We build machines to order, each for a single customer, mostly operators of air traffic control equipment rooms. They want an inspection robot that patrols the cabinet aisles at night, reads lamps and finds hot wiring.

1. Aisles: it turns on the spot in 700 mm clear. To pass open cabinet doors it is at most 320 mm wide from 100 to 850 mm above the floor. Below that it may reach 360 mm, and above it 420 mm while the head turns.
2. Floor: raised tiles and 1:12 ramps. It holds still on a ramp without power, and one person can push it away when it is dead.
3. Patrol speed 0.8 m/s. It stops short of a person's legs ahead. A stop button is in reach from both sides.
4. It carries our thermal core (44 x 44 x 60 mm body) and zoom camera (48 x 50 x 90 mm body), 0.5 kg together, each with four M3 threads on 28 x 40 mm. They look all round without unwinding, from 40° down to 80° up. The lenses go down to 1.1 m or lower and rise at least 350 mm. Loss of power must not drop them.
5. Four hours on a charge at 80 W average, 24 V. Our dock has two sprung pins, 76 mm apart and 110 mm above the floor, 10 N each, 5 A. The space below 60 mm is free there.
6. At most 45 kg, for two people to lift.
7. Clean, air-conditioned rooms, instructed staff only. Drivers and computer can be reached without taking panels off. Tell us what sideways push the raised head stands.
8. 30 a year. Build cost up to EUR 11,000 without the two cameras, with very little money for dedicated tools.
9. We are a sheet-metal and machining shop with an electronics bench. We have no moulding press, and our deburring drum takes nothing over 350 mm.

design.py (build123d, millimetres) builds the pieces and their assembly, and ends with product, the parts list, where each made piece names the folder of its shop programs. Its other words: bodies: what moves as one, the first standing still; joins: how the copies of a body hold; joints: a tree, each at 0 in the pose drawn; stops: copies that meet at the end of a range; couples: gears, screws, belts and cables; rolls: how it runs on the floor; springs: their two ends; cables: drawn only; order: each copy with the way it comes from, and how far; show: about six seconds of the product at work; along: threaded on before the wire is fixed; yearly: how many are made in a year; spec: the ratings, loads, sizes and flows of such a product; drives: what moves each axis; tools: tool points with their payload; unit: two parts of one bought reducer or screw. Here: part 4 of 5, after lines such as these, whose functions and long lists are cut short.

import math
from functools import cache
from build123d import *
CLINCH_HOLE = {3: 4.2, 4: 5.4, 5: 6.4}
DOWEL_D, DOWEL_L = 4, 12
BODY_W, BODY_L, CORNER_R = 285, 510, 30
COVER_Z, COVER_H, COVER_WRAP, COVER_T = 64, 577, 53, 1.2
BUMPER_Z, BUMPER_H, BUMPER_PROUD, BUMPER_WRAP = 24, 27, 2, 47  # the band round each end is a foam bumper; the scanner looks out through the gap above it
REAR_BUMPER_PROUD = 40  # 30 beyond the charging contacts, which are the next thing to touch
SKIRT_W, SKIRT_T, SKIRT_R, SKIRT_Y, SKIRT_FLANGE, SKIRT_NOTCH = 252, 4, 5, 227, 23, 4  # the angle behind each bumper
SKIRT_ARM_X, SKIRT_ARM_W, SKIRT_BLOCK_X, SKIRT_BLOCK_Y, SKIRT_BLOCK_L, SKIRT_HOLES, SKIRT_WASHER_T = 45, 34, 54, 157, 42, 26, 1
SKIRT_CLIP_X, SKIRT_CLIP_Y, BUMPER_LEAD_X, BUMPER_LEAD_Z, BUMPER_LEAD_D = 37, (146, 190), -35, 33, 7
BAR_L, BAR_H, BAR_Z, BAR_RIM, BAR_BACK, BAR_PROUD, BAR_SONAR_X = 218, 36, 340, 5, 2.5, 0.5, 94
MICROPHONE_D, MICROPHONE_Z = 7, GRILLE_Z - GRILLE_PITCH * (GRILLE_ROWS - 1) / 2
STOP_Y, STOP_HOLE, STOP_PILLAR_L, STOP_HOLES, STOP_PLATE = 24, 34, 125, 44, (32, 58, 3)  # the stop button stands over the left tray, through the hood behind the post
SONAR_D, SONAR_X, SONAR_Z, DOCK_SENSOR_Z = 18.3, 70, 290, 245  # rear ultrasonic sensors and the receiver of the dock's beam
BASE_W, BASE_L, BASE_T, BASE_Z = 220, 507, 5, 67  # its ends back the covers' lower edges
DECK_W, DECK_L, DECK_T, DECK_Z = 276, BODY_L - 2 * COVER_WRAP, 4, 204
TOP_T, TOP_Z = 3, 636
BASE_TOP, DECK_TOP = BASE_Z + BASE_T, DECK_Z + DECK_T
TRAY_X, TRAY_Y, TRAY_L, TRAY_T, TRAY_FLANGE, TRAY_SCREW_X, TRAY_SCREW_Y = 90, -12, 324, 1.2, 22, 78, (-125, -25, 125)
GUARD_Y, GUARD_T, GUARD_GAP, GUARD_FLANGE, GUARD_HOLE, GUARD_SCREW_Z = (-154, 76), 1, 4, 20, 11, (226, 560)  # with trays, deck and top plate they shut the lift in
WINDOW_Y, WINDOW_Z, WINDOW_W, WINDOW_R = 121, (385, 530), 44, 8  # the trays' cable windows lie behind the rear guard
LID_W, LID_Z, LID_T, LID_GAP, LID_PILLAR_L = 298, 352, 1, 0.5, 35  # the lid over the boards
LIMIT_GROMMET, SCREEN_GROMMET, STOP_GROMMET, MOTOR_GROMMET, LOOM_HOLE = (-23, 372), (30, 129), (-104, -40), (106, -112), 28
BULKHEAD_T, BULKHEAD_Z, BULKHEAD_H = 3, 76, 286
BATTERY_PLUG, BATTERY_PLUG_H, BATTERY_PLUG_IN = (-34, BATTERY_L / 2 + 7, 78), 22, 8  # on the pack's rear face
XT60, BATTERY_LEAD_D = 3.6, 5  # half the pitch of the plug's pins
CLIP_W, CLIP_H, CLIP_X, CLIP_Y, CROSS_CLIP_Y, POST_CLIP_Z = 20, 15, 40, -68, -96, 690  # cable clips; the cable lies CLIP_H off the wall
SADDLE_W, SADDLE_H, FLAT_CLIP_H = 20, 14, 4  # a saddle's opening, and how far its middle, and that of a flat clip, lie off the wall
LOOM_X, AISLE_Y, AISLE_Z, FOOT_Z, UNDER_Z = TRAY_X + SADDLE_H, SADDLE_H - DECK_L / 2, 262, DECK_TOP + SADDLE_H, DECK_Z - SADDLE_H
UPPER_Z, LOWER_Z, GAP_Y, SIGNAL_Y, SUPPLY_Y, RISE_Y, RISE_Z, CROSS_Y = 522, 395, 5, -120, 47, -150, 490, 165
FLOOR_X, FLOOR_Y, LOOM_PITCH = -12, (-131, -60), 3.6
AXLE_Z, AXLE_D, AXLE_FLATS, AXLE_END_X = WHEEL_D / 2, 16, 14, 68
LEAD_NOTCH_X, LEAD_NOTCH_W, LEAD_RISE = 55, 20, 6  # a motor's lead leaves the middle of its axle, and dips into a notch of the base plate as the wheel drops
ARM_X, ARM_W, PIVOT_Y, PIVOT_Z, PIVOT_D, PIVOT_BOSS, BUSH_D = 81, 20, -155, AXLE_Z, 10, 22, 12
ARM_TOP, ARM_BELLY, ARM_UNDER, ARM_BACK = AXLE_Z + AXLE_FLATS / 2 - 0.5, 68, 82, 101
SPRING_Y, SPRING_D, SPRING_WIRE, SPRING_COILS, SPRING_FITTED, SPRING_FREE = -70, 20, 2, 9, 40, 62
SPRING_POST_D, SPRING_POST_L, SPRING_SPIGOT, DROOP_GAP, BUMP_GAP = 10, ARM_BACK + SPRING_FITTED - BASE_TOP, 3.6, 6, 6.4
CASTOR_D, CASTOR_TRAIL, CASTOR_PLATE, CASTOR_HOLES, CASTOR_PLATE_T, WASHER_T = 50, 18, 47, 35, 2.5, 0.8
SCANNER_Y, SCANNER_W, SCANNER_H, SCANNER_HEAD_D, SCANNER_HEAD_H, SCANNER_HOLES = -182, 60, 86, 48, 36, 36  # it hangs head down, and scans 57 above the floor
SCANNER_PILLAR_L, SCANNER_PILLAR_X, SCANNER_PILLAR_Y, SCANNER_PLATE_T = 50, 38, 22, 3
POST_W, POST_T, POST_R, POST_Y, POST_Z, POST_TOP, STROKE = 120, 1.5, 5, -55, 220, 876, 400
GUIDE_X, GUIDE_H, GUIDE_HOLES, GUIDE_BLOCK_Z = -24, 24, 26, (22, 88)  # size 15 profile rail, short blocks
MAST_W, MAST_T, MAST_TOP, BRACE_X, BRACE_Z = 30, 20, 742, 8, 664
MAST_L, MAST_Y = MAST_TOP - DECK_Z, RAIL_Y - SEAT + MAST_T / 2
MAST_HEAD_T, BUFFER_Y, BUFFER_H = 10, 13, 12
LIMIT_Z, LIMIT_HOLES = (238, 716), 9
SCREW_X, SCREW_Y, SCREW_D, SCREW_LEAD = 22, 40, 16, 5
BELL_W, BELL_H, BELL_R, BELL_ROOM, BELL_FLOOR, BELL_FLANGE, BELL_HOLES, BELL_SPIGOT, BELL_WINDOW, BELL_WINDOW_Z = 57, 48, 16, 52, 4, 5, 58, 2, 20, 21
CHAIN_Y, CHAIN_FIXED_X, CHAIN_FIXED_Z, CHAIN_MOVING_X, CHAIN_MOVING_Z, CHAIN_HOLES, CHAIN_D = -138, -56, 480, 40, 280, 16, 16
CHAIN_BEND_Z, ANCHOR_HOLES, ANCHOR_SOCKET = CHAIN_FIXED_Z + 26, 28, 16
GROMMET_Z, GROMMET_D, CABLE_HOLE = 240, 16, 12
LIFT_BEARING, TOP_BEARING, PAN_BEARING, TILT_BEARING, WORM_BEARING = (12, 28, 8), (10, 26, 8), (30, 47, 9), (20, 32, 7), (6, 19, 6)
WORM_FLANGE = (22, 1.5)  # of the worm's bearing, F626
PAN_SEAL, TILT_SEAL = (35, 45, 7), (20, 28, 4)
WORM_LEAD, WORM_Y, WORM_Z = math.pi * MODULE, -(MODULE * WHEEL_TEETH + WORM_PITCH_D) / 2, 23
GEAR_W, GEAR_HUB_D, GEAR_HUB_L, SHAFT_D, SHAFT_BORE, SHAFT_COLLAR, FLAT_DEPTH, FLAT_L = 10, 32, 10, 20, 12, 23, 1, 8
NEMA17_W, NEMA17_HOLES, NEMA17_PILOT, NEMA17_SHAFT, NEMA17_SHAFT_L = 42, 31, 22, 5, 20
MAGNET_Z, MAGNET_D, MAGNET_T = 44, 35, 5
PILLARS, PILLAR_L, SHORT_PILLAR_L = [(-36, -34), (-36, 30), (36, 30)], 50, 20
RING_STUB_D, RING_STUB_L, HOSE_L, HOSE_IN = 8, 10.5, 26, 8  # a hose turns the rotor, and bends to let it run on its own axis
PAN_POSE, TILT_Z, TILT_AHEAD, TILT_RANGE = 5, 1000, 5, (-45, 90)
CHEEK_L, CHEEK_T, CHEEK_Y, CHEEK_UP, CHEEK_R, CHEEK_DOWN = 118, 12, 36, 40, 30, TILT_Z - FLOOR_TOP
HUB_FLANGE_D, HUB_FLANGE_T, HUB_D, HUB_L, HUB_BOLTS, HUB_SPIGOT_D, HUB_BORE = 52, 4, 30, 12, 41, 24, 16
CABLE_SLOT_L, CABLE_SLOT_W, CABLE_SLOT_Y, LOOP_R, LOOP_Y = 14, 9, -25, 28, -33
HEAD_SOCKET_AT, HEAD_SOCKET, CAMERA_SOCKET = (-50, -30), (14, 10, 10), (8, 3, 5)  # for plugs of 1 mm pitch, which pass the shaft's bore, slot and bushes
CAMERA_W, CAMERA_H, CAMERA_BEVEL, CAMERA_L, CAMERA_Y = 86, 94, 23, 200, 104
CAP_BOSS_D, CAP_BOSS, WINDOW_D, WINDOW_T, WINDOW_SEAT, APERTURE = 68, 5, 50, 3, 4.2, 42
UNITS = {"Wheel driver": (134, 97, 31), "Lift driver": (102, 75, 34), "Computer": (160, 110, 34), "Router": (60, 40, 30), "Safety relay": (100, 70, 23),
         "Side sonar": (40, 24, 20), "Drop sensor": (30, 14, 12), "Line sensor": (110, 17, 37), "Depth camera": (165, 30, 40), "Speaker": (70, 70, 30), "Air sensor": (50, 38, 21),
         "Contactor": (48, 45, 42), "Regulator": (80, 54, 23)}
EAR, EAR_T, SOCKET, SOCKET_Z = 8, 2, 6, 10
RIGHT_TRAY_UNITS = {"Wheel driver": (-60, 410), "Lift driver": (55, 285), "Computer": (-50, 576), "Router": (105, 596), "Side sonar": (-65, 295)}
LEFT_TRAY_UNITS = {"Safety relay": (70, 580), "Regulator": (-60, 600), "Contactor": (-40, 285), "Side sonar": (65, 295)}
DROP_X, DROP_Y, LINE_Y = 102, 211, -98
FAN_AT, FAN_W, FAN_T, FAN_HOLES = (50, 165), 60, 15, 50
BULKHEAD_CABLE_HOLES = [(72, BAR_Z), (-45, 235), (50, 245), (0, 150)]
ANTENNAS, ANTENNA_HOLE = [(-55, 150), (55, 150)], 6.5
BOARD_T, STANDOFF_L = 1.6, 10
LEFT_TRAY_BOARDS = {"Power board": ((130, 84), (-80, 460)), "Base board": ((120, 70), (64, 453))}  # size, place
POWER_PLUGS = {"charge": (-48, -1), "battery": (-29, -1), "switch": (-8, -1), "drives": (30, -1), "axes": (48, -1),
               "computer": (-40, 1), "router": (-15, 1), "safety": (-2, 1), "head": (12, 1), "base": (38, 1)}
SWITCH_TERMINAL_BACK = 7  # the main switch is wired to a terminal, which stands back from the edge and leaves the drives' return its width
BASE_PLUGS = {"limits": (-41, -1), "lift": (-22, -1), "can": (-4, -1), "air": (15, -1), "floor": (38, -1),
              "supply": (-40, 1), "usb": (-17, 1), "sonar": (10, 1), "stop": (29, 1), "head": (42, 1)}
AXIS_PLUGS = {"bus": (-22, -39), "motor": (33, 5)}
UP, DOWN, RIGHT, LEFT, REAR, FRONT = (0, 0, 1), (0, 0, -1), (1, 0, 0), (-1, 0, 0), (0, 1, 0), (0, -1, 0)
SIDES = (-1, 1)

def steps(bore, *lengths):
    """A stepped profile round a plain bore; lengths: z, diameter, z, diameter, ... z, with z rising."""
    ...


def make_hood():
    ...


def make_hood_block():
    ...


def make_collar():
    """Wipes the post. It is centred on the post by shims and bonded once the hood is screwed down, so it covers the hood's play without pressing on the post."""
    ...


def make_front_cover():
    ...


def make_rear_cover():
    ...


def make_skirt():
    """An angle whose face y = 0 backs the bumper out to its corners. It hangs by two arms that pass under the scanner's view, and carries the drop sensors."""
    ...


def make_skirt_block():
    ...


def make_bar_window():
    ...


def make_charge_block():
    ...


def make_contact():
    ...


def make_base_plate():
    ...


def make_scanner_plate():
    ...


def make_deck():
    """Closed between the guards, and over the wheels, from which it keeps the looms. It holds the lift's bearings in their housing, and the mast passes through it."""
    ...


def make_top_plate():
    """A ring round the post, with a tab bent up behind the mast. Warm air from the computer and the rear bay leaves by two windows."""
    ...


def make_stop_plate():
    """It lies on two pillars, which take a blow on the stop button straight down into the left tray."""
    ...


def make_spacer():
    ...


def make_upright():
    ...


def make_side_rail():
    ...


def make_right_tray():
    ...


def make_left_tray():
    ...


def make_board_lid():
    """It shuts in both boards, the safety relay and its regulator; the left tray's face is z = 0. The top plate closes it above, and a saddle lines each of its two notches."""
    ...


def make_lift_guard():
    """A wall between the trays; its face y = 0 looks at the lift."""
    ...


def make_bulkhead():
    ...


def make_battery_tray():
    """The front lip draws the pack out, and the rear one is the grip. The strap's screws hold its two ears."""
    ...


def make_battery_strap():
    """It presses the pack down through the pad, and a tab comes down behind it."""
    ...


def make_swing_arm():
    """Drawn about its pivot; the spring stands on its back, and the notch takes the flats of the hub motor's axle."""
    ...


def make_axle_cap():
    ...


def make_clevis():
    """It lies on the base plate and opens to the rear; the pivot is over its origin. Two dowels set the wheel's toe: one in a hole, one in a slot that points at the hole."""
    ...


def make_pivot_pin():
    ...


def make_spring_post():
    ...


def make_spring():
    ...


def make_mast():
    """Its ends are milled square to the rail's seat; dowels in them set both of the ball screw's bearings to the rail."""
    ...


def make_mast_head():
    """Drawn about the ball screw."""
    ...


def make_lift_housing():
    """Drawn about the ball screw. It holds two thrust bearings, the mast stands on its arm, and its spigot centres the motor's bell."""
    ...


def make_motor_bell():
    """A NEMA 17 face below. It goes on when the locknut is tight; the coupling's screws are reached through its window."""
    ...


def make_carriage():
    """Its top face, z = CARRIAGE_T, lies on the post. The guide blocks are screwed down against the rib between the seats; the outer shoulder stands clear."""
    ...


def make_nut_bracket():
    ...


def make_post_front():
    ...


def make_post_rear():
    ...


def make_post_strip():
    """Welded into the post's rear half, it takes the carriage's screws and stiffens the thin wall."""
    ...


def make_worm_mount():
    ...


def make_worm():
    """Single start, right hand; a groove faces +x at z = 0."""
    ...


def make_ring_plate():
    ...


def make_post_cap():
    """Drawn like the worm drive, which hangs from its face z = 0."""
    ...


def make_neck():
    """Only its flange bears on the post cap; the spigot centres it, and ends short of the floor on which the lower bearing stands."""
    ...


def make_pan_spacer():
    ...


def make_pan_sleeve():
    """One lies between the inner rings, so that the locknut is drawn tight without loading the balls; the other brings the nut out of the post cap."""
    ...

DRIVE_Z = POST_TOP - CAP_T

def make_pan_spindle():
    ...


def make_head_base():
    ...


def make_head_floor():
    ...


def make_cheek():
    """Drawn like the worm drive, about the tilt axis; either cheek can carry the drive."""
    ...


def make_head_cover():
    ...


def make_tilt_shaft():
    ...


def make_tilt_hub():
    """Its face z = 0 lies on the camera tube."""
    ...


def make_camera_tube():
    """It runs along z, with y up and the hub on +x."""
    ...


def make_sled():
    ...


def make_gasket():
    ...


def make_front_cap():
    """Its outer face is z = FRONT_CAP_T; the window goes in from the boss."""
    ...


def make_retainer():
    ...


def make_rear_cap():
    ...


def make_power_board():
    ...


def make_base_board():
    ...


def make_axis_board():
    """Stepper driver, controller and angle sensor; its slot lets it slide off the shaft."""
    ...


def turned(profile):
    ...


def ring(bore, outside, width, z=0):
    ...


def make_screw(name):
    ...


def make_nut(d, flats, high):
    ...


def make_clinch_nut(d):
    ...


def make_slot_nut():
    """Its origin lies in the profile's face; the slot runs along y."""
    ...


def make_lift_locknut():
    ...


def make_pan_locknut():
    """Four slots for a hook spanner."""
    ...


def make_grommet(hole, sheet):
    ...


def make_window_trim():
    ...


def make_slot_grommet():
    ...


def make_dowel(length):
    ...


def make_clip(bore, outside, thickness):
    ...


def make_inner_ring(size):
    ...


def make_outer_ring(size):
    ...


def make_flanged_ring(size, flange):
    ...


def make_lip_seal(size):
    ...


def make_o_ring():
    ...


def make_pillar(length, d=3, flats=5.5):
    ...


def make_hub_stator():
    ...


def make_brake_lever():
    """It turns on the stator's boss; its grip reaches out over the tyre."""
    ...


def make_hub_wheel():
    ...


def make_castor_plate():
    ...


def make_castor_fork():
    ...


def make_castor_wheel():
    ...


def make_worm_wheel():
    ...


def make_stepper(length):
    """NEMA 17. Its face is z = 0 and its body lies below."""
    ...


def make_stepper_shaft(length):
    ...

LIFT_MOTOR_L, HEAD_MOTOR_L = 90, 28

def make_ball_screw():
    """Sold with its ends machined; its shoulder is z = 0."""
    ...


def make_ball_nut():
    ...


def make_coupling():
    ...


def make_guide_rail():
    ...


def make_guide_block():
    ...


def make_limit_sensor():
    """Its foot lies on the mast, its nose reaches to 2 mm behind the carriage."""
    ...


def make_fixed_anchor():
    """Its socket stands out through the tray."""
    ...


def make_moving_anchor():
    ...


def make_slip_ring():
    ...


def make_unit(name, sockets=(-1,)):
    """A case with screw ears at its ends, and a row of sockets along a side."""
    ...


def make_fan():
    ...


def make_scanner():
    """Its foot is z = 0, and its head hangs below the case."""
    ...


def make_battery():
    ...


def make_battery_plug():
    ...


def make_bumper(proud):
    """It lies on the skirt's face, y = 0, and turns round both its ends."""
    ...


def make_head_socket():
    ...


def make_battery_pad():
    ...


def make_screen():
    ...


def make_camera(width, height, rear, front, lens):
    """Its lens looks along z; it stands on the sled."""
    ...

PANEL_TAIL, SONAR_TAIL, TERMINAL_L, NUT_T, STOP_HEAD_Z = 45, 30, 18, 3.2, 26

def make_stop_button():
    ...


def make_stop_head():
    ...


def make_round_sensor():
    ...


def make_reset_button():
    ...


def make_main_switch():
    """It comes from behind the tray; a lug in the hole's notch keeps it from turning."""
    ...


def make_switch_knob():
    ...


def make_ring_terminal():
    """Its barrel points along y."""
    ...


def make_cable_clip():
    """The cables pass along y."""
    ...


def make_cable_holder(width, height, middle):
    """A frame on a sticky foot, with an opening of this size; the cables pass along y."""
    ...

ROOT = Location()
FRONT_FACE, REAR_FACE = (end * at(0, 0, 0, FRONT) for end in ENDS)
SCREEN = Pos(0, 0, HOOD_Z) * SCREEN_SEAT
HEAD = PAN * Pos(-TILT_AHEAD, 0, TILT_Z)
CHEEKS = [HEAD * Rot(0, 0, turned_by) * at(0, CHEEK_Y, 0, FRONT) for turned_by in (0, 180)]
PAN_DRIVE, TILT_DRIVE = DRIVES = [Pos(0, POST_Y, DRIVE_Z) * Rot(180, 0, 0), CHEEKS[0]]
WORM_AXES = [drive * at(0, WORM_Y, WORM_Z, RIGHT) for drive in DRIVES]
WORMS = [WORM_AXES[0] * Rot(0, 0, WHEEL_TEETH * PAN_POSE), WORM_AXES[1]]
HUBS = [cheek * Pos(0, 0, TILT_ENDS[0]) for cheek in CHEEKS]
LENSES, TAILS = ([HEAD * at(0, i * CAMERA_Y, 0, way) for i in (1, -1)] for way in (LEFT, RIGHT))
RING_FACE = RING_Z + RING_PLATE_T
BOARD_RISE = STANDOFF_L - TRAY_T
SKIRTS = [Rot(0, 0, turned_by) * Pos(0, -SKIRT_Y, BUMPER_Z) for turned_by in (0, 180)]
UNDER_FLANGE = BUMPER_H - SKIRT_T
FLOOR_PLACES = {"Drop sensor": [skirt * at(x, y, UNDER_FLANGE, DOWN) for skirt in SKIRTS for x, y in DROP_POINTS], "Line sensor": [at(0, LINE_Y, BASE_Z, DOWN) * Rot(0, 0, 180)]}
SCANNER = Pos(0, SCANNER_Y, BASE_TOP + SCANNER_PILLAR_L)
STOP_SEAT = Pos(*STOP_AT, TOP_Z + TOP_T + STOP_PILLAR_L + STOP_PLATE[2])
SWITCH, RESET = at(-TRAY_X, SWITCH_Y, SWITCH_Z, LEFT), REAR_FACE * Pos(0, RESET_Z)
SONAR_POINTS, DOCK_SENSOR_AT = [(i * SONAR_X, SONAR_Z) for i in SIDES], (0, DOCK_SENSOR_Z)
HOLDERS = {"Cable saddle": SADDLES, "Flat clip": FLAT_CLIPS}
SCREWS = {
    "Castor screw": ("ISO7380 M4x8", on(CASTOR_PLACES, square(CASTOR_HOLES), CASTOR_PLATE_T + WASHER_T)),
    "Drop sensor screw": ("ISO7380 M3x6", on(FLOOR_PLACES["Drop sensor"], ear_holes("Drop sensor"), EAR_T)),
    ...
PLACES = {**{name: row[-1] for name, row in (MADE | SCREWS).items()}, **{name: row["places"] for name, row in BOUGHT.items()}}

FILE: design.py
def placed(name, shape=None):
    """The copies of a piece; a screw is made from its standard."""
    shape = shape or make_screw(SCREWS[name][0])
    return [place * shape for place in PLACES[name]]


if __name__ == "__main__":
    assembly = Compound(children=[
        *placed("Base plate", make_base_plate()),  # Base plate
        *placed("Spacer", make_spacer()),  # Spacer
        *placed("Deck", make_deck()),  # Deck
        *placed("Upright", make_upright()),  # Upright
        *placed("Side rail", make_side_rail()),  # Side rail
        *placed("Top plate", make_top_plate()),  # Top plate
        *placed("Right tray", make_right_tray()),  # Right tray
        *placed("Left tray", make_left_tray()),  # Left tray
        *placed("Lift guard", make_lift_guard()),  # Lift guard
        *placed("Bulkhead", make_bulkhead()),  # Bulkhead
        *placed("Battery tray", make_battery_tray()),  # Battery tray
        *placed("Battery strap", make_battery_strap()),  # Battery strap
        *placed("Clevis", make_clevis()),  # Clevis
        *placed("Swing arm", make_swing_arm()),  # Swing arm
        *placed("Axle cap", make_axle_cap()),  # Axle cap
        *placed("Pivot pin", make_pivot_pin()),  # Pivot pin
        *placed("Spring post", make_spring_post()),  # Spring post
        *placed("Spring", make_spring()),  # Spring
        *placed("Mast", make_mast()),  # Mast
        *placed("Mast head", make_mast_head()),  # Mast head
        *placed("Lift housing", make_lift_housing()),  # Lift housing
        *placed("Motor bell", make_motor_bell()),  # Motor bell
        *placed("Carriage", make_carriage()),  # Carriage
        *placed("Nut bracket", make_nut_bracket()),  # Nut bracket
        *placed("Post front", make_post_front()),  # Post front
        *placed("Post rear", make_post_rear()),  # Post rear
        *placed("Post strip", make_post_strip()),  # Post strip
        *placed("Post cap", make_post_cap()),  # Post cap
        *placed("Neck", make_neck()),  # Neck
        *placed("Pan spacer", make_pan_spacer()),  # Pan spacer
        *placed("Pan sleeve", make_pan_sleeve()),  # Pan sleeve
        *placed("Pan spindle", make_pan_spindle()),  # Pan spindle
        *placed("Worm mount", make_worm_mount()),  # Worm mount
        *placed("Worm", make_worm()),  # Worm
        *placed("Ring plate", make_ring_plate()),  # Ring plate
        *placed("Head base", make_head_base()),  # Head base
        *placed("Head floor", make_head_floor()),  # Head floor
        *placed("Cheek", make_cheek()),  # Cheek
        *placed("Head cover", make_head_cover()),  # Head cover
        *placed("Tilt shaft", make_tilt_shaft()),  # Tilt shaft
        *placed("Tilt hub", make_tilt_hub()),  # Tilt hub
        *placed("Camera tube", make_camera_tube()),  # Camera tube
        *placed("Sled", make_sled()),  # Sled
        *placed("Gasket", make_gasket()),  # Gasket
        *placed("Front cap", make_front_cap()),  # Front cap
        *placed("Retainer", make_retainer()),  # Retainer
        *placed("Rear cap", make_rear_cap()),  # Rear cap
        *placed("Power board", make_power_board()),  # Power board
        *placed("Base board", make_base_board()),  # Base board
        *placed("Axis board", make_axis_board()),  # Axis board
        *placed("Front cover", make_front_cover()),  # Front cover
        *placed("Rear cover", make_rear_cover()),  # Rear cover
        *placed("Skirt", make_skirt()),  # Skirt
        *placed("Bar window", make_bar_window()),  # Bar window
        *placed("Charge block", make_charge_block()),  # Charge block
        *placed("Contact", make_contact()),  # Contact
        *placed("Hood", make_hood()),  # Hood
        *placed("Hood block", make_hood_block()),  # Hood block
        *placed("Collar", make_collar()),  # Collar
        *placed("Skirt block", make_skirt_block()),  # Skirt block
        *placed("Scanner plate", make_scanner_plate()),  # Scanner plate
        *placed("Board lid", make_board_lid()),  # Board lid
        *placed("Stop plate", make_stop_plate()),  # Stop plate
        *placed("Hub stator", make_hub_stator()),  # Hub stator
        *placed("Hub wheel", make_hub_wheel()),  # Hub wheel
        *placed("Brake lever", make_brake_lever()),  # Brake lever
        *placed("Clevis dowel", make_dowel(2 * BASE_T)),  # Clevis dowel
        *placed("Castor plate", make_castor_plate()),  # Castor plate
        *placed("Castor fork", make_castor_fork()),  # Castor fork
        *placed("Castor wheel", make_castor_wheel()),  # Castor wheel
        *placed("Castor washer", ring(4.3, 9, WASHER_T)),  # Castor washer
        *placed("Skirt washer", ring(5.3, 10, SKIRT_WASHER_T)),  # Skirt washer
        *placed("Pivot bush", turned(steps(PIVOT_D + 0.03, -8, BUSH_D + 0.04, 0, 18, 1))),  # Pivot bush
        *placed("Pivot clip", make_clip(8, 16, 1)),  # Pivot clip
        *placed("Droop buffer", ring(SPRING_POST_D - 0.3, 20, ARM_UNDER - DROOP_GAP - BASE_TOP)),  # Droop buffer
        *placed("Bump buffer", ring(SPRING_POST_D - 0.3, 15, SPRING_FITTED - SPRING_SPIGOT - BUMP_GAP)),  # Bump buffer
        *placed("Battery", make_battery()),  # Battery
        *placed("Battery plug", make_battery_plug()),  # Battery plug
        *placed("Battery pad", make_battery_pad()),  # Battery pad
        *placed("Bumper strip", make_bumper(BUMPER_PROUD)),  # Bumper strip
        *placed("Rear bumper", make_bumper(REAR_BUMPER_PROUD)),  # Rear bumper
        *placed("Scanner", make_scanner()),  # Scanner
        *placed("Scanner pillar", make_pillar(SCANNER_PILLAR_L)),  # Scanner pillar
        *placed("Drop sensor", make_unit("Drop sensor", ())),  # Drop sensor
        *placed("Line sensor", make_unit("Line sensor")),  # Line sensor
        *placed("Wheel driver", make_unit("Wheel driver")),  # Wheel driver
        *placed("Lift driver", make_unit("Lift driver")),  # Lift driver
        *placed("Computer", make_unit("Computer")),  # Computer
        *placed("Router", make_unit("Router")),  # Router
        *placed("Safety relay", make_unit("Safety relay", SIDES)),  # Safety relay
        *placed("Contactor", make_unit("Contactor", SIDES)),  # Contactor
        *placed("Regulator", make_unit("Regulator")),  # Regulator
        *placed("Lid pillar", make_pillar(LID_PILLAR_L)),  # Lid pillar
        *placed("Side sonar", make_unit("Side sonar")),  # Side sonar
        *placed("Depth camera", make_unit("Depth camera", ())),  # Depth camera
        *placed("Speaker", make_unit("Speaker", ())),  # Speaker
        *placed("Air sensor", make_unit("Air sensor", ())),  # Air sensor
        *placed("Fan", make_fan()),  # Fan
        *placed("Microphone", turned(steps(0, -8, 14, 0, MICROPHONE_D - 0.2, COVER_T))),  # Microphone
        *placed("Screen", make_screen()),  # Screen
        *placed("Antenna", turned(steps(0, -11, 6, 0, 10, 60))),  # Antenna
        *placed("Antenna nut", make_nut(6, 10, 2.5)),  # Antenna nut
        *placed("Stop button", make_stop_button()),  # Stop button
        *placed("Stop head", make_stop_head()),  # Stop head
        *placed("Stop pillar", make_pillar(STOP_PILLAR_L, 4, 8)),  # Stop pillar
        *placed("Stop pillar nut", make_clinch_nut(4)),  # Stop pillar nut
        *placed("Reset button", make_reset_button()),  # Reset button
        *placed("Main switch", make_main_switch()),  # Main switch
        *placed("Switch knob", make_switch_knob()),  # Switch knob
        *placed("Panel nut", make_nut(22, 27, 5)),  # Panel nut
        *placed("Rear sonar", make_round_sensor()),  # Rear sonar
        *placed("Dock sensor", make_round_sensor()),  # Dock sensor
        *placed("Sonar nut", make_nut(18, 24, 5)),  # Sonar nut
        *placed("Front sonar", make_round_sensor()),  # Front sonar
        *placed("Front sonar nut", make_nut(18, 24, 5)),  # Front sonar nut
        *placed("Contact nut", make_nut(4, 7, NUT_T)),  # Contact nut
        *placed("Ring terminal", make_ring_terminal()),  # Ring terminal
        *placed("Terminal nut", make_nut(4, 7, NUT_T)),  # Terminal nut
        *placed("Charge block nut", make_clinch_nut(4)),  # Charge block nut
        *placed("Cover nut", make_clinch_nut(5)),  # Cover nut
        *placed("Guard nut", make_clinch_nut(4)),  # Guard nut
        *placed("Tray nut", make_clinch_nut(4)),  # Tray nut
        *placed("Right unit nut", make_clinch_nut(3)),  # Right unit nut
        *placed("Left unit nut", make_clinch_nut(3)),  # Left unit nut
        *placed("Bulkhead nut", make_slot_nut()),  # Bulkhead nut
        *placed("Anchor nut", make_clinch_nut(4)),  # Anchor nut
        *placed("Standoff", ring(3, CLINCH_HOLE[3], STANDOFF_L)),  # Standoff
        *placed("Hood insert", ring(4, 5, 8, -8)),  # Hood insert
        *placed("Lift motor", make_stepper(LIFT_MOTOR_L)),  # Lift motor
        *placed("Lift rotor", make_stepper_shaft(LIFT_MOTOR_L)),  # Lift rotor
        *placed("Coupling", make_coupling()),  # Coupling
        *placed("Ball screw", make_ball_screw()),  # Ball screw
        *placed("Ball nut", make_ball_nut()),  # Ball nut
        *placed("Lift locknut", make_lift_locknut()),  # Lift locknut
        *placed("Mast dowel", make_dowel(DOWEL_L)),  # Mast dowel
        *placed("Lift bearing inner ring", make_inner_ring(LIFT_BEARING)),  # Lift bearing inner ring
        *placed("Lift bearing outer ring", make_outer_ring(LIFT_BEARING)),  # Lift bearing outer ring
        *placed("Top bearing inner ring", make_inner_ring(TOP_BEARING)),  # Top bearing inner ring
        *placed("Top bearing outer ring", make_outer_ring(TOP_BEARING)),  # Top bearing outer ring
        *placed("Guide rail", make_guide_rail()),  # Guide rail
        *placed("Guide block", make_guide_block()),  # Guide block
        *placed("Lift buffer", turned(steps(0, -6, 4, 0, 10, BUFFER_H))),  # Lift buffer
        *placed("Limit sensor", make_limit_sensor()),  # Limit sensor
        *placed("Fixed anchor", make_fixed_anchor()),  # Fixed anchor
        *placed("Moving anchor", make_moving_anchor()),  # Moving anchor
        *placed("Grommet", turned(steps(12, -POST_T - 1.5, 18, -POST_T, GROMMET_D, 0, 20, 1.5))),  # Grommet
        *placed("Floor grommet", make_grommet(LOOM_HOLE, BASE_T)),  # Floor grommet
        *placed("Deck grommet", make_grommet(LOOM_HOLE, DECK_T)),  # Deck grommet
        *placed("Window trim", make_window_trim()),  # Window trim
        *placed("Bulkhead grommet", make_grommet(CABLE_HOLE + 2, BULKHEAD_T)),  # Bulkhead grommet
        *placed("Top grommet", make_grommet(CABLE_HOLE + 2, TOP_T)),  # Top grommet
        *placed("Tray grommet", make_grommet(CABLE_HOLE, TRAY_T)),  # Tray grommet
        *placed("Slot grommet", make_slot_grommet()),  # Slot grommet
        *placed("Motor cable clip", make_cable_clip()),  # Motor cable clip
        *placed("Post cable clip", make_cable_clip()),  # Post cable clip
        *placed("Cable saddle", make_cable_holder(SADDLE_W, SADDLE_W, SADDLE_H)),  # Cable saddle
        *placed("Flat clip", make_cable_holder(8, 4, FLAT_CLIP_H)),  # Flat clip
        *placed("Window plug", turned(steps(0, -8, BELL_WINDOW + 0.5, 0, 24, 1.5))),  # Window plug

        *placed("Cable bush", turned(steps(9, -3, HUB_BORE - 0.5, 0, SHAFT_BORE + 0.08, 8))),  # Cable bush
        *placed("Pan bearing inner ring", make_inner_ring(PAN_BEARING)),  # Pan bearing inner ring
        *placed("Pan bearing outer ring", make_outer_ring(PAN_BEARING)),  # Pan bearing outer ring
        *placed("Pan seal", make_lip_seal(PAN_SEAL)),  # Pan seal
        *placed("Pan locknut", make_pan_locknut()),  # Pan locknut
        *placed("Slip ring", make_slip_ring()),  # Slip ring
        *placed("Slip ring rotor", turned(steps(0, -RING_STUB_L, RING_STUB_D, 19.9))),  # Slip ring rotor
        *placed("Ring hose", ring(RING_STUB_D - 0.2, SHAFT_BORE + 0.2, HOSE_L)),  # Ring hose
        *placed("Head socket", make_head_socket()),  # Head socket
        *placed("Worm wheel", make_worm_wheel()),  # Worm wheel
        *placed("Mount dowel", make_dowel(DOWEL_L)),  # Mount dowel
        *placed("Head motor", make_stepper(HEAD_MOTOR_L)),  # Head motor
        *placed("Head rotor", make_stepper_shaft(HEAD_MOTOR_L)),  # Head rotor
        *placed("Worm bearing inner ring", make_inner_ring(WORM_BEARING)),  # Worm bearing inner ring
        *placed("Worm bearing outer ring", make_flanged_ring(WORM_BEARING, WORM_FLANGE)),  # Worm bearing outer ring
        *placed("Worm clip", make_clip(5, 11, 0.7)),  # Worm clip
        *placed("Angle magnet", ring(SHAFT_D + 0.05, MAGNET_D, MAGNET_T)),  # Angle magnet
        *placed("Pillar", make_pillar(PILLAR_L)),  # Pillar
        *placed("Short pillar", make_pillar(SHORT_PILLAR_L)),  # Short pillar
        *placed("Tilt bearing inner ring", make_inner_ring(TILT_BEARING)),  # Tilt bearing inner ring
        *placed("Tilt bearing outer ring", make_outer_ring(TILT_BEARING)),  # Tilt bearing outer ring
        *placed("Tilt seal", make_lip_seal(TILT_SEAL)),  # Tilt seal
        *placed("Circlip", make_clip(19, 24, 1.2)),  # Circlip
        *placed("Stop pin", make_dowel(16)),  # Stop pin
        *placed("Hub pin", make_dowel(10)),  # Hub pin
        *placed("Thermal camera", make_camera(44, 44, 5, 65, 36)),  # Thermal camera
        *placed("Visible camera", make_camera(48, 50, -10, 80, 40)),  # Visible camera
        *placed("Thermal window", ring(0, WINDOW_D, WINDOW_T)),  # Thermal window
        *placed("Visible window", ring(0, WINDOW_D, WINDOW_T)),  # Visible window
        *placed("Window seal", make_o_ring()),  # Window seal
        *placed("Castor screw"),  # Castor screw
        *placed("Drop sensor screw"),  # Drop sensor screw
        *placed("Line sensor screw"),  # Line sensor screw
        *placed("Scanner screw"),  # Scanner screw
        *placed("Scanner plate screw"),  # Scanner plate screw
        *placed("Skirt screw"),  # Skirt screw
        *placed("Clevis screw"),  # Clevis screw
        *placed("Axle screw"),  # Axle screw
        *placed("Spring post screw"),  # Spring post screw
        *placed("Strap screw"),  # Strap screw
        *placed("Spacer screw"),  # Spacer screw
        *placed("Deck screw"),  # Deck screw
        *placed("Upright screw"),  # Upright screw
        *placed("Side rail screw"),  # Side rail screw
        *placed("Top screw"),  # Top screw
        *placed("Brace screw"),  # Brace screw
        *placed("Tray foot screw"),  # Tray foot screw
        *placed("Tray head screw"),  # Tray head screw
        *placed("Guard screw"),  # Guard screw
        *placed("Right unit screw"),  # Right unit screw
        *placed("Left unit screw"),  # Left unit screw
        *placed("Board screw"),  # Board screw
        *placed("Lid screw"),  # Lid screw
        *placed("Stop plate screw"),  # Stop plate screw
        *placed("Fixed anchor screw"),  # Fixed anchor screw
        *placed("Moving anchor screw"),  # Moving anchor screw
        *placed("Front unit screw"),  # Front unit screw
        *placed("Fan screw"),  # Fan screw
        *placed("Bulkhead screw"),  # Bulkhead screw
        *placed("Housing screw"),  # Housing screw
        *placed("Bell screw"),  # Bell screw
        *placed("Lift motor screw"),  # Lift motor screw
        *placed("Coupling screw"),  # Coupling screw
        *placed("Ball nut screw"),  # Ball nut screw
        *placed("Mast screw"),  # Mast screw
        *placed("Mast head screw"),  # Mast head screw
        *placed("Rail screw"),  # Rail screw
        *placed("Guide screw"),  # Guide screw
        *placed("Bracket screw"),  # Bracket screw
        *placed("Limit screw"),  # Limit screw
        *placed("Post screw"),  # Post screw
        *placed("Front cover screw"),  # Front cover screw
        *placed("Rear cover screw"),  # Rear cover screw
        *placed("Charge block screw"),  # Charge block screw
        *placed("Contact screw"),  # Contact screw
        *placed("Hood screw"),  # Hood screw
        *placed("Post cap screw"),  # Post cap screw
        *placed("Neck screw"),  # Neck screw
        *placed("Spindle screw"),  # Spindle screw
        *placed("Floor screw"),  # Floor screw
        *placed("Cheek screw"),  # Cheek screw
        *placed("Head cover screw"),  # Head cover screw
        *placed("Mount screw"),  # Mount screw
        *placed("Head motor screw"),  # Head motor screw
        *placed("Keeper screw"),  # Keeper screw
        *placed("Worm set screw"),  # Worm set screw
        *placed("Wheel set screw"),  # Wheel set screw
        *placed("Hub set screw"),  # Hub set screw
        *placed("Axis board screw"),  # Axis board screw
        *placed("Ring plate screw"),  # Ring plate screw
        *placed("Slip ring screw"),  # Slip ring screw
        *placed("Hub screw"),  # Hub screw
        *placed("Module screw"),  # Module screw
        *placed("Sled screw"),  # Sled screw
        *placed("Retainer screw"),  # Retainer screw
        *placed("Front cap screw"),  # Front cap screw
        *placed("Rear cap screw"),  # Rear cap screw
    ])


# ---- Lists for the product
def copies(*names):
    return [f"{name}-{n + 1}" for name in names for n in range(len(PLACES[name]))]


def share(n, *names):
    """The copies of these pieces that belong to the first or the second of two like assemblies."""
    return [c for name in names for c in copies(name)[(n - 1) * len(PLACES[name]) // 2:n * len(PLACES[name]) // 2]]


def rings(name):
    return f"{name} inner ring", f"{name} outer ring"


def point(place, x=0, y=0, z=0):
    return [round(v, 3) for v in (place * Pos(x, y, z)).position]


def way_of(place, way=UP):
    return [round(b - a, 5) for a, b in zip(place.position, (place * Pos(*way)).position)]


def place_of(copy):
    name, _, n = copy.rpartition("-")
    return PLACES[name][int(n) - 1]


def stuck_on(wall):
    """The cable holders on one wall."""
    return [f"{name}-{n}" for name, rows in HOLDERS.items() for n, (there, _) in enumerate(rows, 1) if there == wall]


def put(what, way=None, travel=40):
    return {"put": what if isinstance(what, list) else [what], **({"from": list(way), "travel": travel} if way else {})}


def fit(what, way=UP, travel=30):
    """Puts each copy in along its own axis; those that share a way go in one step."""
    by_way = {}
    for copy in copies(what) if isinstance(what, str) else what:
        by_way.setdefault(tuple(way_of(place_of(copy), way)), []).append(copy)
    return [put(some, direction, travel) for direction, some in by_way.items()]


def group(name, *lists):
    return {"group": name, "steps": [step for part in lists for step in (part if isinstance(part, list) else [part])]}


def joined(how, *pairs):
    """Each copy of the first piece is joined to its own copy of the second, or to the one copy named."""
    out = []
    for first, second in pairs:
        ones, others = ([c] if c[-1].isdigit() else copies(c) for c in (first, second))
        out += [[one, others[k * len(others) // len(ones)], how] for k, one in enumerate(ones)]
    return out


def cable(d, path, bodies="frame", frame=ROOT, finish="black rubber"):
    """A cable through corners, each rounded to a little over three diameters. bodies: one name, or one for each corner."""
    path = [Vector(point(frame, *p)) for p in path]
    bodies = [bodies] * len(path) if isinstance(bodies, str) else [*bodies, *[bodies[-1]] * (len(path) - len(bodies))]
    ways = [(b - a).normalized() for a, b in zip(path, path[1:])]
    through = [(bodies[0], path[0], ways[0])]
    for corner, body, into, away in zip(path[1:], bodies[1:], ways, ways[1:]):
        back = 3.2 * d * math.tan(math.radians(into.get_angle(away)) / 2)
        through += [(body, corner - into * back, into), (body, corner + away * back, away)]
    through.append((bodies[-1], path[-1], ways[-1]))
    through = [b for a, b in zip([None] + through, through) if not a or (a[1] - b[1]).length > 0.5]
    return {"d": d, "finish": finish, "through": [[body, [round(v, 2) for v in p], [round(v, 3) for v in w]] for body, p, w in through]}


LANE = -(TRAY_X + BOARD_RISE + 5)  # of the plugs on the boards


def socket(unit, y, side=-1, x=LOOM_X):
    """A socket of a unit on the right tray, or on the left one where x is negative."""
    return x, y, (RIGHT_TRAY_UNITS if x > 0 else LEFT_TRAY_UNITS)[unit][1] + side * (UNITS[unit][1] / 2 + SOCKET)


def plug(name, shift=0):
    """A plug of the power or the base board."""
    board, plugs = ("Power board", POWER_PLUGS) if name[0] == "P" else ("Base board", BASE_PLUGS)
    (_, height), (x, z) = LEFT_TRAY_BOARDS[board]
    across, side = plugs[name[2:]]
    return LANE, shift - x - across, z + side * height / 2


def route(start, *moves):
    """Corners by their moves: ("x", 100) runs straight to x = 100, a point is reached by way of its x, y and z, and a Vector in a straight line."""
    path = [tuple(start)]
    for move in moves:
        if isinstance(move, Vector):
            path.append(tuple(move))
            continue
        for axis, value in [move] if isinstance(move[0], str) else zip("xyz", move):
            step = tuple(value if a == axis else v for a, v in zip("xyz", path[-1]))
            path += [step] * (step != path[-1])
    return path


def run(d, start, *moves, bodies="frame", finish="black rubber"):
    return cable(d, route(start, *moves), bodies, finish=finish)


def loomed(d, loom, lane, first, last, finish="black rubber"):
    """A cable in one of a loom's 25 lanes. first and last: its end, or its corners, outside the loom, which it joins and leaves at the nearest place."""
    first, last = ([Vector(p) for p in (leg if isinstance(leg[0], (tuple, list)) else [leg])] for leg in (first, last))
    i, j = divmod(lane, 5)
    loom = [Vector(p) + Vector(i - 2, j - 2, (i + j) % 5 - 2) * LOOM_PITCH for p in loom]

    def nearest(p):
        spots = [a + (b - a) * min(1, max(0, (p - a).dot(b - a) / (b - a).dot(b - a))) for a, b in zip(loom, loom[1:])]
        return min(enumerate(spots), key=lambda spot: (spot[1] - p).length)

    (m, joins), (n, leaves) = nearest(first[-1]), nearest(last[0])
    path = [*first, joins, *(loom[m + 1:n + 1] or loom[n + 1:m + 1][::-1]), leaves, *last]
    return cable(d, [tuple(b) for a, b in zip([None] + path, path) if a is None or (b - a).length > 0.01], finish=finish)


WALL_Y, ANCHOR_TOP = -DECK_L / 2 - BULKHEAD_T, CHAIN_FIXED_Z + ANCHOR_SOCKET / 2
CHAIN_R = (CHAIN_MOVING_X - CHAIN_FIXED_X) / 2
MOTOR_PLUG, BUS_PLUG = ((*AXIS_PLUGS[name], PILLAR_L + BOARD_T + 1) for name in ("motor", "bus"))
POLES = ((-1, "red rubber"), (1, "black rubber"))
# The looms, as their corners. Under the lid, down between the boards and out to the aisle behind the bulkhead; from there to the drivers, or down to the floor
AISLE_LEFT, AISLE_RIGHT, AISLE_MIDDLE = ((x, AISLE_Y, AISLE_Z) for x in (-LOOM_X, LOOM_X, FLOOR_X))
RELAY_LOOM = route((-LOOM_X, CHAIN_Y, UPPER_Z), ("y", GAP_Y))
LEFT_LOOM = RELAY_LOOM + route((-LOOM_X, GAP_Y, LOWER_Z), ("y", SIGNAL_Y), ("z", AISLE_Z))
DRIVER_LOOM = LEFT_LOOM + route(AISLE_LEFT, AISLE_RIGHT, ("y", -35), ("z", FOOT_Z), ("y", WINDOW_Y))
BULKHEAD_DROP = route(AISLE_MIDDLE, ("z", BASE_TOP))
FRONT_DROP = route(AISLE_MIDDLE, ("z", UNDER_Z), ("y", FLOOR_Y[0]), ("z", BUMPER_Z))
REAR_DROP = route(AISLE_MIDDLE, ("z", UNDER_Z), ("y", FLOOR_Y[1]), ("z", BASE_Z - SADDLE_H), ("y", SKIRT_Y))
BULKHEAD_LOOM, FRONT_LOOM, REAR_LOOM = ([*LEFT_LOOM, AISLE_LEFT, *drop] for drop in (BULKHEAD_DROP, FRONT_DROP, REAR_DROP))
# From the aisle up the right tray to the computer; over the boards and through both trays, or down the rear guard
COMPUTER_LOOM = route(AISLE_RIGHT, ("y", RISE_Y), ("z", RISE_Z), ("y", WINDOW_Y))
CROSS_LOOM = route((-LOOM_X, WINDOW_Y, UPPER_Z), ("x", LOOM_X), ("z", RISE_Z), ("y", RISE_Y))
UPPER_LOOM = [RELAY_LOOM[0], *CROSS_LOOM]
GUARD_LOOM = route(RELAY_LOOM[0], ("y", WINDOW_Y), ("x", 0), ("y", GUARD_Y[1] + GUARD_T + SADDLE_H), ("z", SONAR_Z), ("y", BODY_L / 2))
BATTERY_X, BATTERY_LANE, MOTOR_LANE = BATTERY_PLUG[0], FOOT_Z + 7, UNDER_Z - 7


def relay(y, side=-1):
    return socket("Safety relay", y, side, -LOOM_X)


def contactor(y, side=-1, x=-LOOM_X):
    return socket("Contactor", y, side, x)


def hub_lead(side):
    """The corners of a hub motor's lead, from the end of its axle to its clip."""
    return Vector(side * AXLE_END_X, 0, AXLE_Z), Vector(side * CLIP_X, 0, AXLE_Z + LEAD_RISE), Vector(side * CLIP_X, CLIP_Y + 4, BASE_TOP + CLIP_H)


def under_skirt(n, *points):
    """A lead from these points of a skirt, through the clips on one of its arms."""
    path = [*points, (points[-1][0], SKIRT_Y + FLOOR_Y[0], points[-1][2])]
    return [point(SKIRTS[n], *p) for p in path]


BODY_CABLES = [
    # battery, charging contacts and main switch, through the left tray's lower window
    *[run(BATTERY_LEAD_D, point(PLACES["Battery plug"][0], i * XT60), ("z", BATTERY_LANE), ("y", plug("P battery", i * XT60)[1]), ("z", LOWER_Z), plug("P battery", i * XT60), finish=finish)
      for i, finish in POLES],
    *[run(3, point(place, 0, TERMINAL_L, 2.6), ("z", 150), Vector(BATTERY_X + 8 * i, point(place, z=2.6)[1], BATTERY_LANE), ("y", plug("P charge", 2.5 * i)[1]), ("z", LOWER_Z + 5), plug("P charge", 2.5 * i))
      for i, place in zip((1, -1), PLACES["Ring terminal"])],
    *[run(5, point(SWITCH, -4 * i, 21.5, -25), ("z", 374 - 3 * i), plug("P switch", i * XT60), ("z", plug("P switch")[2] + SWITCH_TERMINAL_BACK), finish="red rubber") for i in SIDES],
    # safety relay: its supply by the regulator; stop button, reset button, bumpers and scanner; contactor, wheel driver and base board
    run(2.5, plug("P safety"), socket("Regulator", plug("P safety")[1], x=LANE)),
    loomed(2.5, UPPER_LOOM, 16, socket("Regulator", 30, x=-LOOM_X), relay(-28)),
    run(4, point(STOP_SEAT, z=-PANEL_TAIL), ("z", 670), relay(STOP_GROMMET[1], 1)),
    loomed(3, UPPER_LOOM, 9, route(point(RESET, z=-PANEL_TAIL), ("y", WINDOW_Y + 7)), relay(-36)),
    *[loomed(2, loom, lane, under_skirt(n, (BUMPER_LEAD_X, 0, BUMPER_LEAD_Z - BUMPER_Z), (BUMPER_LEAD_X, 12, BUMPER_LEAD_Z - BUMPER_Z), (BUMPER_LEAD_X, 26, UNDER_FLANGE - FLAT_CLIP_H)), relay(y))
      for n, (loom, lane, y) in enumerate(((FRONT_LOOM, 7, -110), (REAR_LOOM, 12, -102)))],
    loomed(3, FRONT_LOOM, 13, point(SCANNER, FLOOR_X, SCANNER_W / 2, -15), relay(-84)),
    loomed(2.5, RELAY_LOOM + route((-LOOM_X, GAP_Y, 380), ("y", SUPPLY_Y), ("z", 335)), 22, relay(-45), contactor(SUPPLY_Y, 1, -97)),
    loomed(2.5, DRIVER_LOOM, 0, relay(-76), socket("Wheel driver", -100)),
    run(2, relay(plug("B stop")[1]), Vector(plug("B stop"))),
    # drive supply through the contactor's poles, and its return by the through terminal beside them; on along the trays' feet, over the deck
    *[run(5, plug("P drives", i * XT60), contactor(plug("P drives", i * XT60)[1], 1, LANE), finish=finish) for i, finish in POLES],
    run(5, plug("P axes"), ("z", 405), Vector(LANE, SUPPLY_Y - 7, 370), contactor(SUPPLY_Y - 7, 1, LANE), finish="grey rubber"),
    run(6, contactor(42), ("z", FOOT_Z), ("y", CROSS_Y + 3), socket("Wheel driver", -20)),
    run(4, contactor(54, x=-97), ("z", FOOT_Z), ("y", CROSS_Y - 3), socket("Lift driver", 90, x=97)),
    loomed(4, route((-LOOM_X, SUPPLY_Y, FOOT_Z), ("y", SIGNAL_Y), ("z", 372)), 20, contactor(28, x=-97), route((-LOOM_X, CHAIN_Y, 425), ("z", CHAIN_FIXED_Z - ANCHOR_SOCKET / 2))),
    # motors: inboard of the arms, under the deck, and up through it well ahead of the right wheel
    run(6, *hub_lead(1), ("y", MOTOR_GROMMET[1] - 6.5), ("z", MOTOR_LANE), socket("Wheel driver", MOTOR_GROMMET[1] - 6.5),
        bodies=["right arm", "right arm", "frame"]),
    run(6, *hub_lead(-1), ("y", CROSS_CLIP_Y), ("x", 26), Vector(26, MOTOR_GROMMET[1], MOTOR_LANE), socket("Wheel driver", MOTOR_GROMMET[1], x=LOOM_X - 2),
        bodies=["left arm", "left arm", "frame"]),
    run(6, (SCREW_X, SCREW_Y - NEMA17_W / 2, 110), ("y", -25), ("z", MOTOR_LANE), ("y", MOTOR_GROMMET[1] + 6), ("x", LOOM_X + 6), ("z", FOOT_Z), ("y", 55), Vector(socket("Lift driver", 55))),
    # 12 V
    loomed(4, CROSS_LOOM, 12, plug("P computer"), socket("Computer", 18)),
    loomed(3, UPPER_LOOM, 11, plug("P router"), socket("Router", 117)),
    loomed(3, UPPER_LOOM, 17, plug("P head"), (1 - LOOM_X, CHAIN_Y, ANCHOR_TOP)),
    loomed(3, UPPER_LOOM, 10, plug("P base"), plug("B supply")),
    # base board
    loomed(3, DRIVER_LOOM, 2, plug("B lift"), socket("Lift driver", 15, x=97)),
    loomed(3, DRIVER_LOOM, 1, plug("B can", 2), socket("Wheel driver", -94)),
    loomed(2.5, FRONT_LOOM, 8, plug("B can", -2), point(FLOOR_PLACES["Line sensor"][0], -FLOOR_X, -UNITS["Line sensor"][1] / 2 - SOCKET, SOCKET_Z)),
    loomed(3, UPPER_LOOM, 21, plug("B head"), (7 - LOOM_X, CHAIN_Y - 4, ANCHOR_TOP)),
    loomed(3, UPPER_LOOM, 15, plug("B usb"), socket("Computer", -10)),
    loomed(2.5, DRIVER_LOOM, 16, plug("B air", 4), route((BULKHEAD_CABLE_HOLES[2][0], AISLE_Y - 4, BULKHEAD_CABLE_HOLES[2][1]), ("y", WALL_Y))),
    loomed(2.5, BULKHEAD_LOOM, 15, plug("B air", 1), route((FAN_AT[0], AISLE_Y, FAN_AT[1]), ("y", WALL_Y))),
    *[loomed(2.5, DRIVER_LOOM, lane, route(point(place, z=-SONAR_TAIL), ("y", WALL_Y - 9), ("z", 295), ("x", 62 * i), ("y", AISLE_Y)), plug("B air", shift))
      for i, place, lane, shift in zip(SIDES, PLACES["Front sonar"], (17, 18), (-2, -5))],
    *[run(2, plug("B limits", 1.5 * i), ("z", LIMIT_GROMMET[1]), ("x", -78 - 1.5 * i), ("y", MAST_Y + 1.5 * i), ("x", GUIDE_X - MAST_W / 2 - FLAT_CLIP_H), ("z", z - 4 * i)) for i, z in zip(SIDES, LIMIT_Z)],
    loomed(2.5, LEFT_LOOM + [(-LOOM_X, 0, AISLE_Z)], 4, plug("B sonar", -6), socket("Side sonar", -65, x=-LOOM_X)),
    loomed(2.5, DRIVER_LOOM, 3, plug("B sonar", -3), socket("Side sonar", -65, x=97)),
    *[loomed(2.5, GUARD_LOOM, lane, plug("B sonar", 3 * i), route((x, 195, z), ("y", BODY_L / 2 - SONAR_TAIL)))
      for i, (lane, (x, z)) in enumerate(zip((6, 14, 18), (SONAR_POINTS[0], DOCK_SENSOR_AT, SONAR_POINTS[1])))],
    *[loomed(2, loom, lane + (i > 0), under_skirt(n, (i * (DROP_X - UNITS["Drop sensor"][0] / 2), SKIRT_Y - DROP_Y, UNDER_FLANGE - 7), (i * (SKIRT_CLIP_X + 2), SKIRT_Y - DROP_Y, UNDER_FLANGE - FLAT_CLIP_H)),
             plug("B floor", 4 * n + i)) for n, (loom, lane) in enumerate(((FRONT_LOOM, 5), (REAR_LOOM, 10))) for i in SIDES],
    # computer and router
    loomed(4, UPPER_LOOM, 8, socket("Router", 110), socket("Computer", 5), "grey rubber"),
    loomed(4, UPPER_LOOM, 8, socket("Router", 124), (-LOOM_X, CHAIN_Y + 4, ANCHOR_TOP), "grey rubber"),
    *[run(2, socket("Router", y, x=97), ("z", WINDOW_Z[1] + 12), (*antenna, TOP_Z - 8)) for y, antenna in zip((104, 128), ANTENNAS)],
    loomed(4, [AISLE_LEFT, *COMPUTER_LOOM], 24, route((BULKHEAD_CABLE_HOLES[0][0], WALL_Y, BAR_Z), ("y", AISLE_Y), ("z", 290)), socket("Computer", -108)),
    loomed(3, [AISLE_LEFT, *COMPUTER_LOOM], 21, route((BULKHEAD_CABLE_HOLES[1][0], WALL_Y, BULKHEAD_CABLE_HOLES[1][1]), ("y", AISLE_Y - 4)), socket("Computer", -96)),
    loomed(2.5, BULKHEAD_DROP[::-1] + COMPUTER_LOOM, 22, route(point(FRONT_FACE, 0, MICROPHONE_Z, -COVER_T - 8), ("y", -230), ("z", BULKHEAD_CABLE_HOLES[3][1]), ("y", WALL_Y + 6)),
           socket("Computer", -84)),
    loomed(3, FRONT_DROP[::-1] + COMPUTER_LOOM, 23, point(SCANNER, FLOOR_X + 7, SCANNER_W / 2, -15), socket("Computer", -72), "grey rubber"),
    loomed(4, UPPER_LOOM, 19, route(point(SCREEN, SCREEN_GROMMET[0], 15, -12), ("z", 600)), socket("Computer", -25)),
]
CHAIN = {"d": CHAIN_D, "finish": "black plastic", "through": [
    ["frame", [CHAIN_FIXED_X, CHAIN_Y, CHAIN_FIXED_Z - 10], list(UP)], ["frame", [CHAIN_FIXED_X, CHAIN_Y, CHAIN_BEND_Z], list(UP)],
    ["frame", [CHAIN_FIXED_X + CHAIN_R, CHAIN_Y, CHAIN_BEND_Z + CHAIN_R], list(RIGHT)], ["post", [CHAIN_MOVING_X, CHAIN_Y, CHAIN_MOVING_Z + 15], list(DOWN)]]}
# Up the post; above the clip each has a loop, so that the head lifts out far enough to be unplugged
RISER_Y, RING_END, BUS_END = POST_Y - POST_W / 2 + POST_T + CLIP_H, point(PAN_DRIVE, 0, 0, RING_FACE + 26), point(PAN_DRIVE, *BUS_PLUG)
POST_CABLES = [
    run(5, (CHAIN_MOVING_X - 2, CHAIN_Y, CHAIN_MOVING_Z + 15), ("z", GROMMET_Z), ("y", RISER_Y), ("z", 730), ("x", -38), ("z", 640), RING_END, bodies="post"),
    run(3, (CHAIN_MOVING_X + 3, CHAIN_Y, CHAIN_MOVING_Z + 15), ("z", GROMMET_Z), ("y", RISER_Y), ("z", 730), ("y", BUS_END[1]), ("z", 650), BUS_END, bodies="post"),
]
RING_TOP, SOCKET_X = DRIVE_Z - RING_FACE + RING_STUB_L - TILT_Z, HEAD_SOCKET_AT[0]
HEAD_CABLES = [
    *[cable(2, [(51, WORM_Y + 21, WORM_Z), (51, MOTOR_PLUG[1], WORM_Z), (51, MOTOR_PLUG[1], 66), (*MOTOR_PLUG[:2], 66), MOTOR_PLUG], body, drive) for body, drive in zip(("post", "head"), DRIVES)],
    cable(2.5, [(TILT_AHEAD - 2, 0, RING_TOP), (TILT_AHEAD - 2, 0, -55), (BUS_PLUG[0], -12, -55), (BUS_PLUG[0], -30, -55), (BUS_PLUG[0], -30, BUS_PLUG[1]),
                (BUS_PLUG[0], CHEEK_Y - BUS_PLUG[2], BUS_PLUG[1])], "head", HEAD),
    cable(3.5, [(TILT_AHEAD + 1.5, 0, RING_TOP), (TILT_AHEAD + 1.5, 0, -56), (-5, LOOP_Y, -56), (SOCKET_X + HEAD_SOCKET[0] / 2, LOOP_Y, -56)], "head", HEAD),
    # The cameras' leads are laid in the bare shaft. Each makes three quarters of a loose turn round it, which opens and closes as they tilt, and a loop to its housing's rear end
    *[cable(3, [(SOCKET_X - 1.6 * i, LOOP_Y, HEAD_SOCKET[2] - CHEEK_DOWN), (SOCKET_X - 1.6 * i, LOOP_Y, r), (r, LOOP_Y, r), (r, LOOP_Y, 4 - r), (-1.5 * i, CABLE_SLOT_Y - 1.5 * i, 4 - r),
                (-1.5 * i, CABLE_SLOT_Y - 1.5 * i, 0), (-1.5 * i, i * 74, 0), (85, i * 74, 0), (85, i * CAMERA_Y, 0), (end + CAMERA_SOCKET[2], i * CAMERA_Y, 0)], ["head"] * 3 + ["cameras"], HEAD)
      for i, r, end in ((1, LOOP_R + 1.6, -5), (-1, LOOP_R - 1.6, 10))],
]


def worm_drive(n):
    """The bearing and the clip set the worm; its set screw goes in last, wherever the motor's shaft has come to lie."""
    worm, axis = WORMS[n - 1], WORM_AXES[n - 1]
    return group(f"worm drive {n}", put(share(n, "Worm mount")), put(share(n, *rings("Worm bearing")), way_of(axis, DOWN), 20), fit(share(n, "Keeper screw")),
                 put(share(n, "Worm"), way_of(axis), 70), put(share(n, "Worm clip"), way_of(worm, LEFT), 8), put(share(n, "Head motor", "Head rotor"), way_of(axis), 30),
                 fit(share(n, "Head motor screw"), travel=12), fit(share(n, "Worm set screw"), travel=10))


def gearing(n):
    return [*fit(share(n, "Worm wheel"), travel=90), *fit(share(n, "Wheel set screw")), put(f"@worm drive {n}", way_of(DRIVES[n - 1], FRONT), 60),
            *fit(share(n, "Mount dowel"), travel=50), *fit(share(n, "Mount screw"), travel=50), *fit(share(n, "Angle magnet"), travel=60), *fit(share(n, "Pillar")),
            {"put": share(n, "Axis board"), "path": [way_of(DRIVES[n - 1], (0, 0, 3)), way_of(DRIVES[n - 1], (0, 60, 0))]}]


def camera(n, module, window):
    lens, tail = way_of(LENSES[0]), way_of(TAILS[0])
    return [group(f"sled {n}", put(share(n, "Sled")), put(module, UP), fit(share(n, "Module screw"))),
            group(f"front cap {n}", put(share(n, "Front cap")), put(share(n, "Window seal"), tail), put(window, tail), put(share(n, "Retainer"), tail), fit(share(n, "Retainer screw"))),
            group(f"housing {n}", put(share(n, "Camera tube")), fit(share(n, "Tilt hub")), fit(share(n, "Hub screw")), fit(copies("Hub pin")[n - 1:]),
                  put(f"Gasket-{n}", lens), put(f"@front cap {n}", lens), fit(share(n, "Front cap screw")))]


def camera_on_shaft(n):
    """The housing goes over the lead with its rear end open; the camera is plugged in there and slid home."""
    tail = way_of(TAILS[0])
    return [put(f"@housing {n}", way_of(HUBS[n - 1], DOWN)), *fit(share(n, "Hub set screw")), put(f"@sled {n}", tail, 220), *fit(share(n, "Sled screw")),
            put(f"Gasket-{n + 2}", tail), put(share(n, "Rear cap"), tail), *fit(share(n, "Rear cap screw"))]


def cheek(n):
    return group(f"cheek {n}", put(share(n, "Cheek")), put(share(n, *rings("Tilt bearing")), way_of(CHEEKS[n - 1])), fit(share(n, "Tilt seal")), fit(copies("Stop pin") * (n == 1), DOWN))


def on_side(name, side):
    return [c for c in copies(name) if place_of(c).position.X * side > 0]


def suspension(n, side):
    return [group(f"arm {n}", put(share(n, "Swing arm")), fit(share(n, "Pivot bush"))), put(f"@arm {n}", UP), put(share(n, "Pivot pin"), (side, 0, 0), 60),
            *fit(share(n, "Pivot clip"), FRONT, 20), put(share(n, "Hub stator", "Hub wheel", "Brake lever"), (side, 0, 0), 60), *fit(share(n, "Axle cap")), *fit(share(n, "Axle screw")), *fit(share(n, "Spring"), travel=50),
            group(f"spring post {n}", put(share(n, "Spring post")), fit(share(n, "Bump buffer"), DOWN)), put(f"@spring post {n}", UP, 70)]


def skirt(n, bumper):
    """The skirt goes up to the base plate with its blocks, sensors and bumper."""
    return [group(f"skirt {n}", put(share(n, "Skirt")), fit(share(n, "Drop sensor") + stuck_on(f"Skirt-{n}")), fit(share(n, "Drop sensor screw")), fit(bumper, FRONT),
                  put([c for c in copies("Skirt block") if (place_of(c).position.Y > 0) == (n == 2)], UP)),
            put(f"@skirt {n}", DOWN, 60), *fit(share(n, "Skirt washer")), *fit(share(n, "Skirt screw"))]


FOOT_SADDLES = [c for c in stuck_on("Deck-1") if abs(place_of(c).position.X) > TRAY_X]
# The post is welded and finished, and all clinch nuts are pressed in, before the rest is put together; here they stand where they are needed
ORDER = [
    put("Base plate-1"), *fit("Floor grommet"), *[put([f"Castor {part}-{n}" for part in ("plate", "fork", "wheel")], DOWN) for n in range(1, 5)], *fit("Castor washer", travel=8), *fit("Castor screw", travel=10),
    put(copies("Line sensor") + stuck_on("Base plate-1"), DOWN), *fit("Line sensor screw"), *fit("Clevis dowel"),
    put(copies("Clevis", "Droop buffer", "Motor cable clip"), UP), *fit("Clevis screw", travel=35), *suspension(1, -1), *suspension(2, 1), *fit("Spring post screw"),
    group("scanner", put("Scanner plate-1"), fit("Scanner", DOWN), fit("Scanner screw")), *fit("Scanner pillar"), put("@scanner", UP, 100), *fit("Scanner plate screw"),
    *fit("Spacer"), *fit("Spacer screw"), put(copies("Bulkhead nut"), UP, 110),
    group("housing", put("Lift housing-1"), fit(share(1, "Mast dowel")), put(share(1, *rings("Lift bearing")), UP), put(share(2, *rings("Lift bearing")), UP)),
    group("ball screw", put(copies("Ball screw", "Ball nut")), fit("Nut bracket", travel=520), fit("Ball nut screw")),
    group("mast", put("Mast-1"), put("Guide rail-1", FRONT), fit("Rail screw"), put(copies("Guide block"), UP, 540), fit("Limit sensor"), fit("Limit screw"), fit(stuck_on("Mast-1"))),
    group("mast head", put("Mast head-1"), put(copies(*rings("Top bearing")), DOWN), fit(share(2, "Mast dowel"), DOWN), fit(["Lift buffer-2"])),
    group("bell", put("Motor bell-1"), put(copies("Lift motor", "Lift rotor"), DOWN), fit("Lift motor screw", travel=50), fit("Coupling", travel=50), fit(["Coupling screw-1"])),
    group("post rear", put("Post rear-1"), fit("Post strip")),
    group("post", put("Post front-1"), fit("Anchor nut"), put("@post rear", REAR), fit("Grommet"), {"put": ["Post cable clip-1"], "path": [[0, 5, 0], [0, 0, 200]]},
          fit("Moving anchor"), fit("Moving anchor screw")),
    *[group(f"guard {n}", put(share(n, "Lift guard")), fit(share(n, "Guard nut"), travel=10), fit(stuck_on(f"Lift guard-{n}"))) for n in (1, 2)],
    group("right tray", put("Right tray-1"), fit(share(2, "Tray nut")), fit("Right unit nut"), fit(on_side("Window trim", 1)), put("@guard 1", LEFT), put("@guard 2", LEFT), fit(on_side("Guard screw", 1)),
          fit(copies("Wheel driver", "Lift driver", "Computer", "Router") + ["Side sonar-1"]), fit("Right unit screw"), fit(stuck_on("Right tray-1"))),
    group("left tray", put("Left tray-1"), fit(share(1, "Tray nut") + copies("Stop pillar nut")), fit("Left unit nut"), fit("Standoff", DOWN), fit(copies("Tray grommet") + on_side("Window trim", -1)),
          fit(copies("Safety relay", "Regulator", "Contactor", "Power board", "Base board") + ["Side sonar-2"]), fit("Left unit screw"), fit("Board screw"), fit("Fixed anchor"), fit("Fixed anchor screw"),
          fit("Main switch", DOWN), fit("Switch knob"), fit("Lid pillar"), fit(stuck_on("Left tray-1"))),
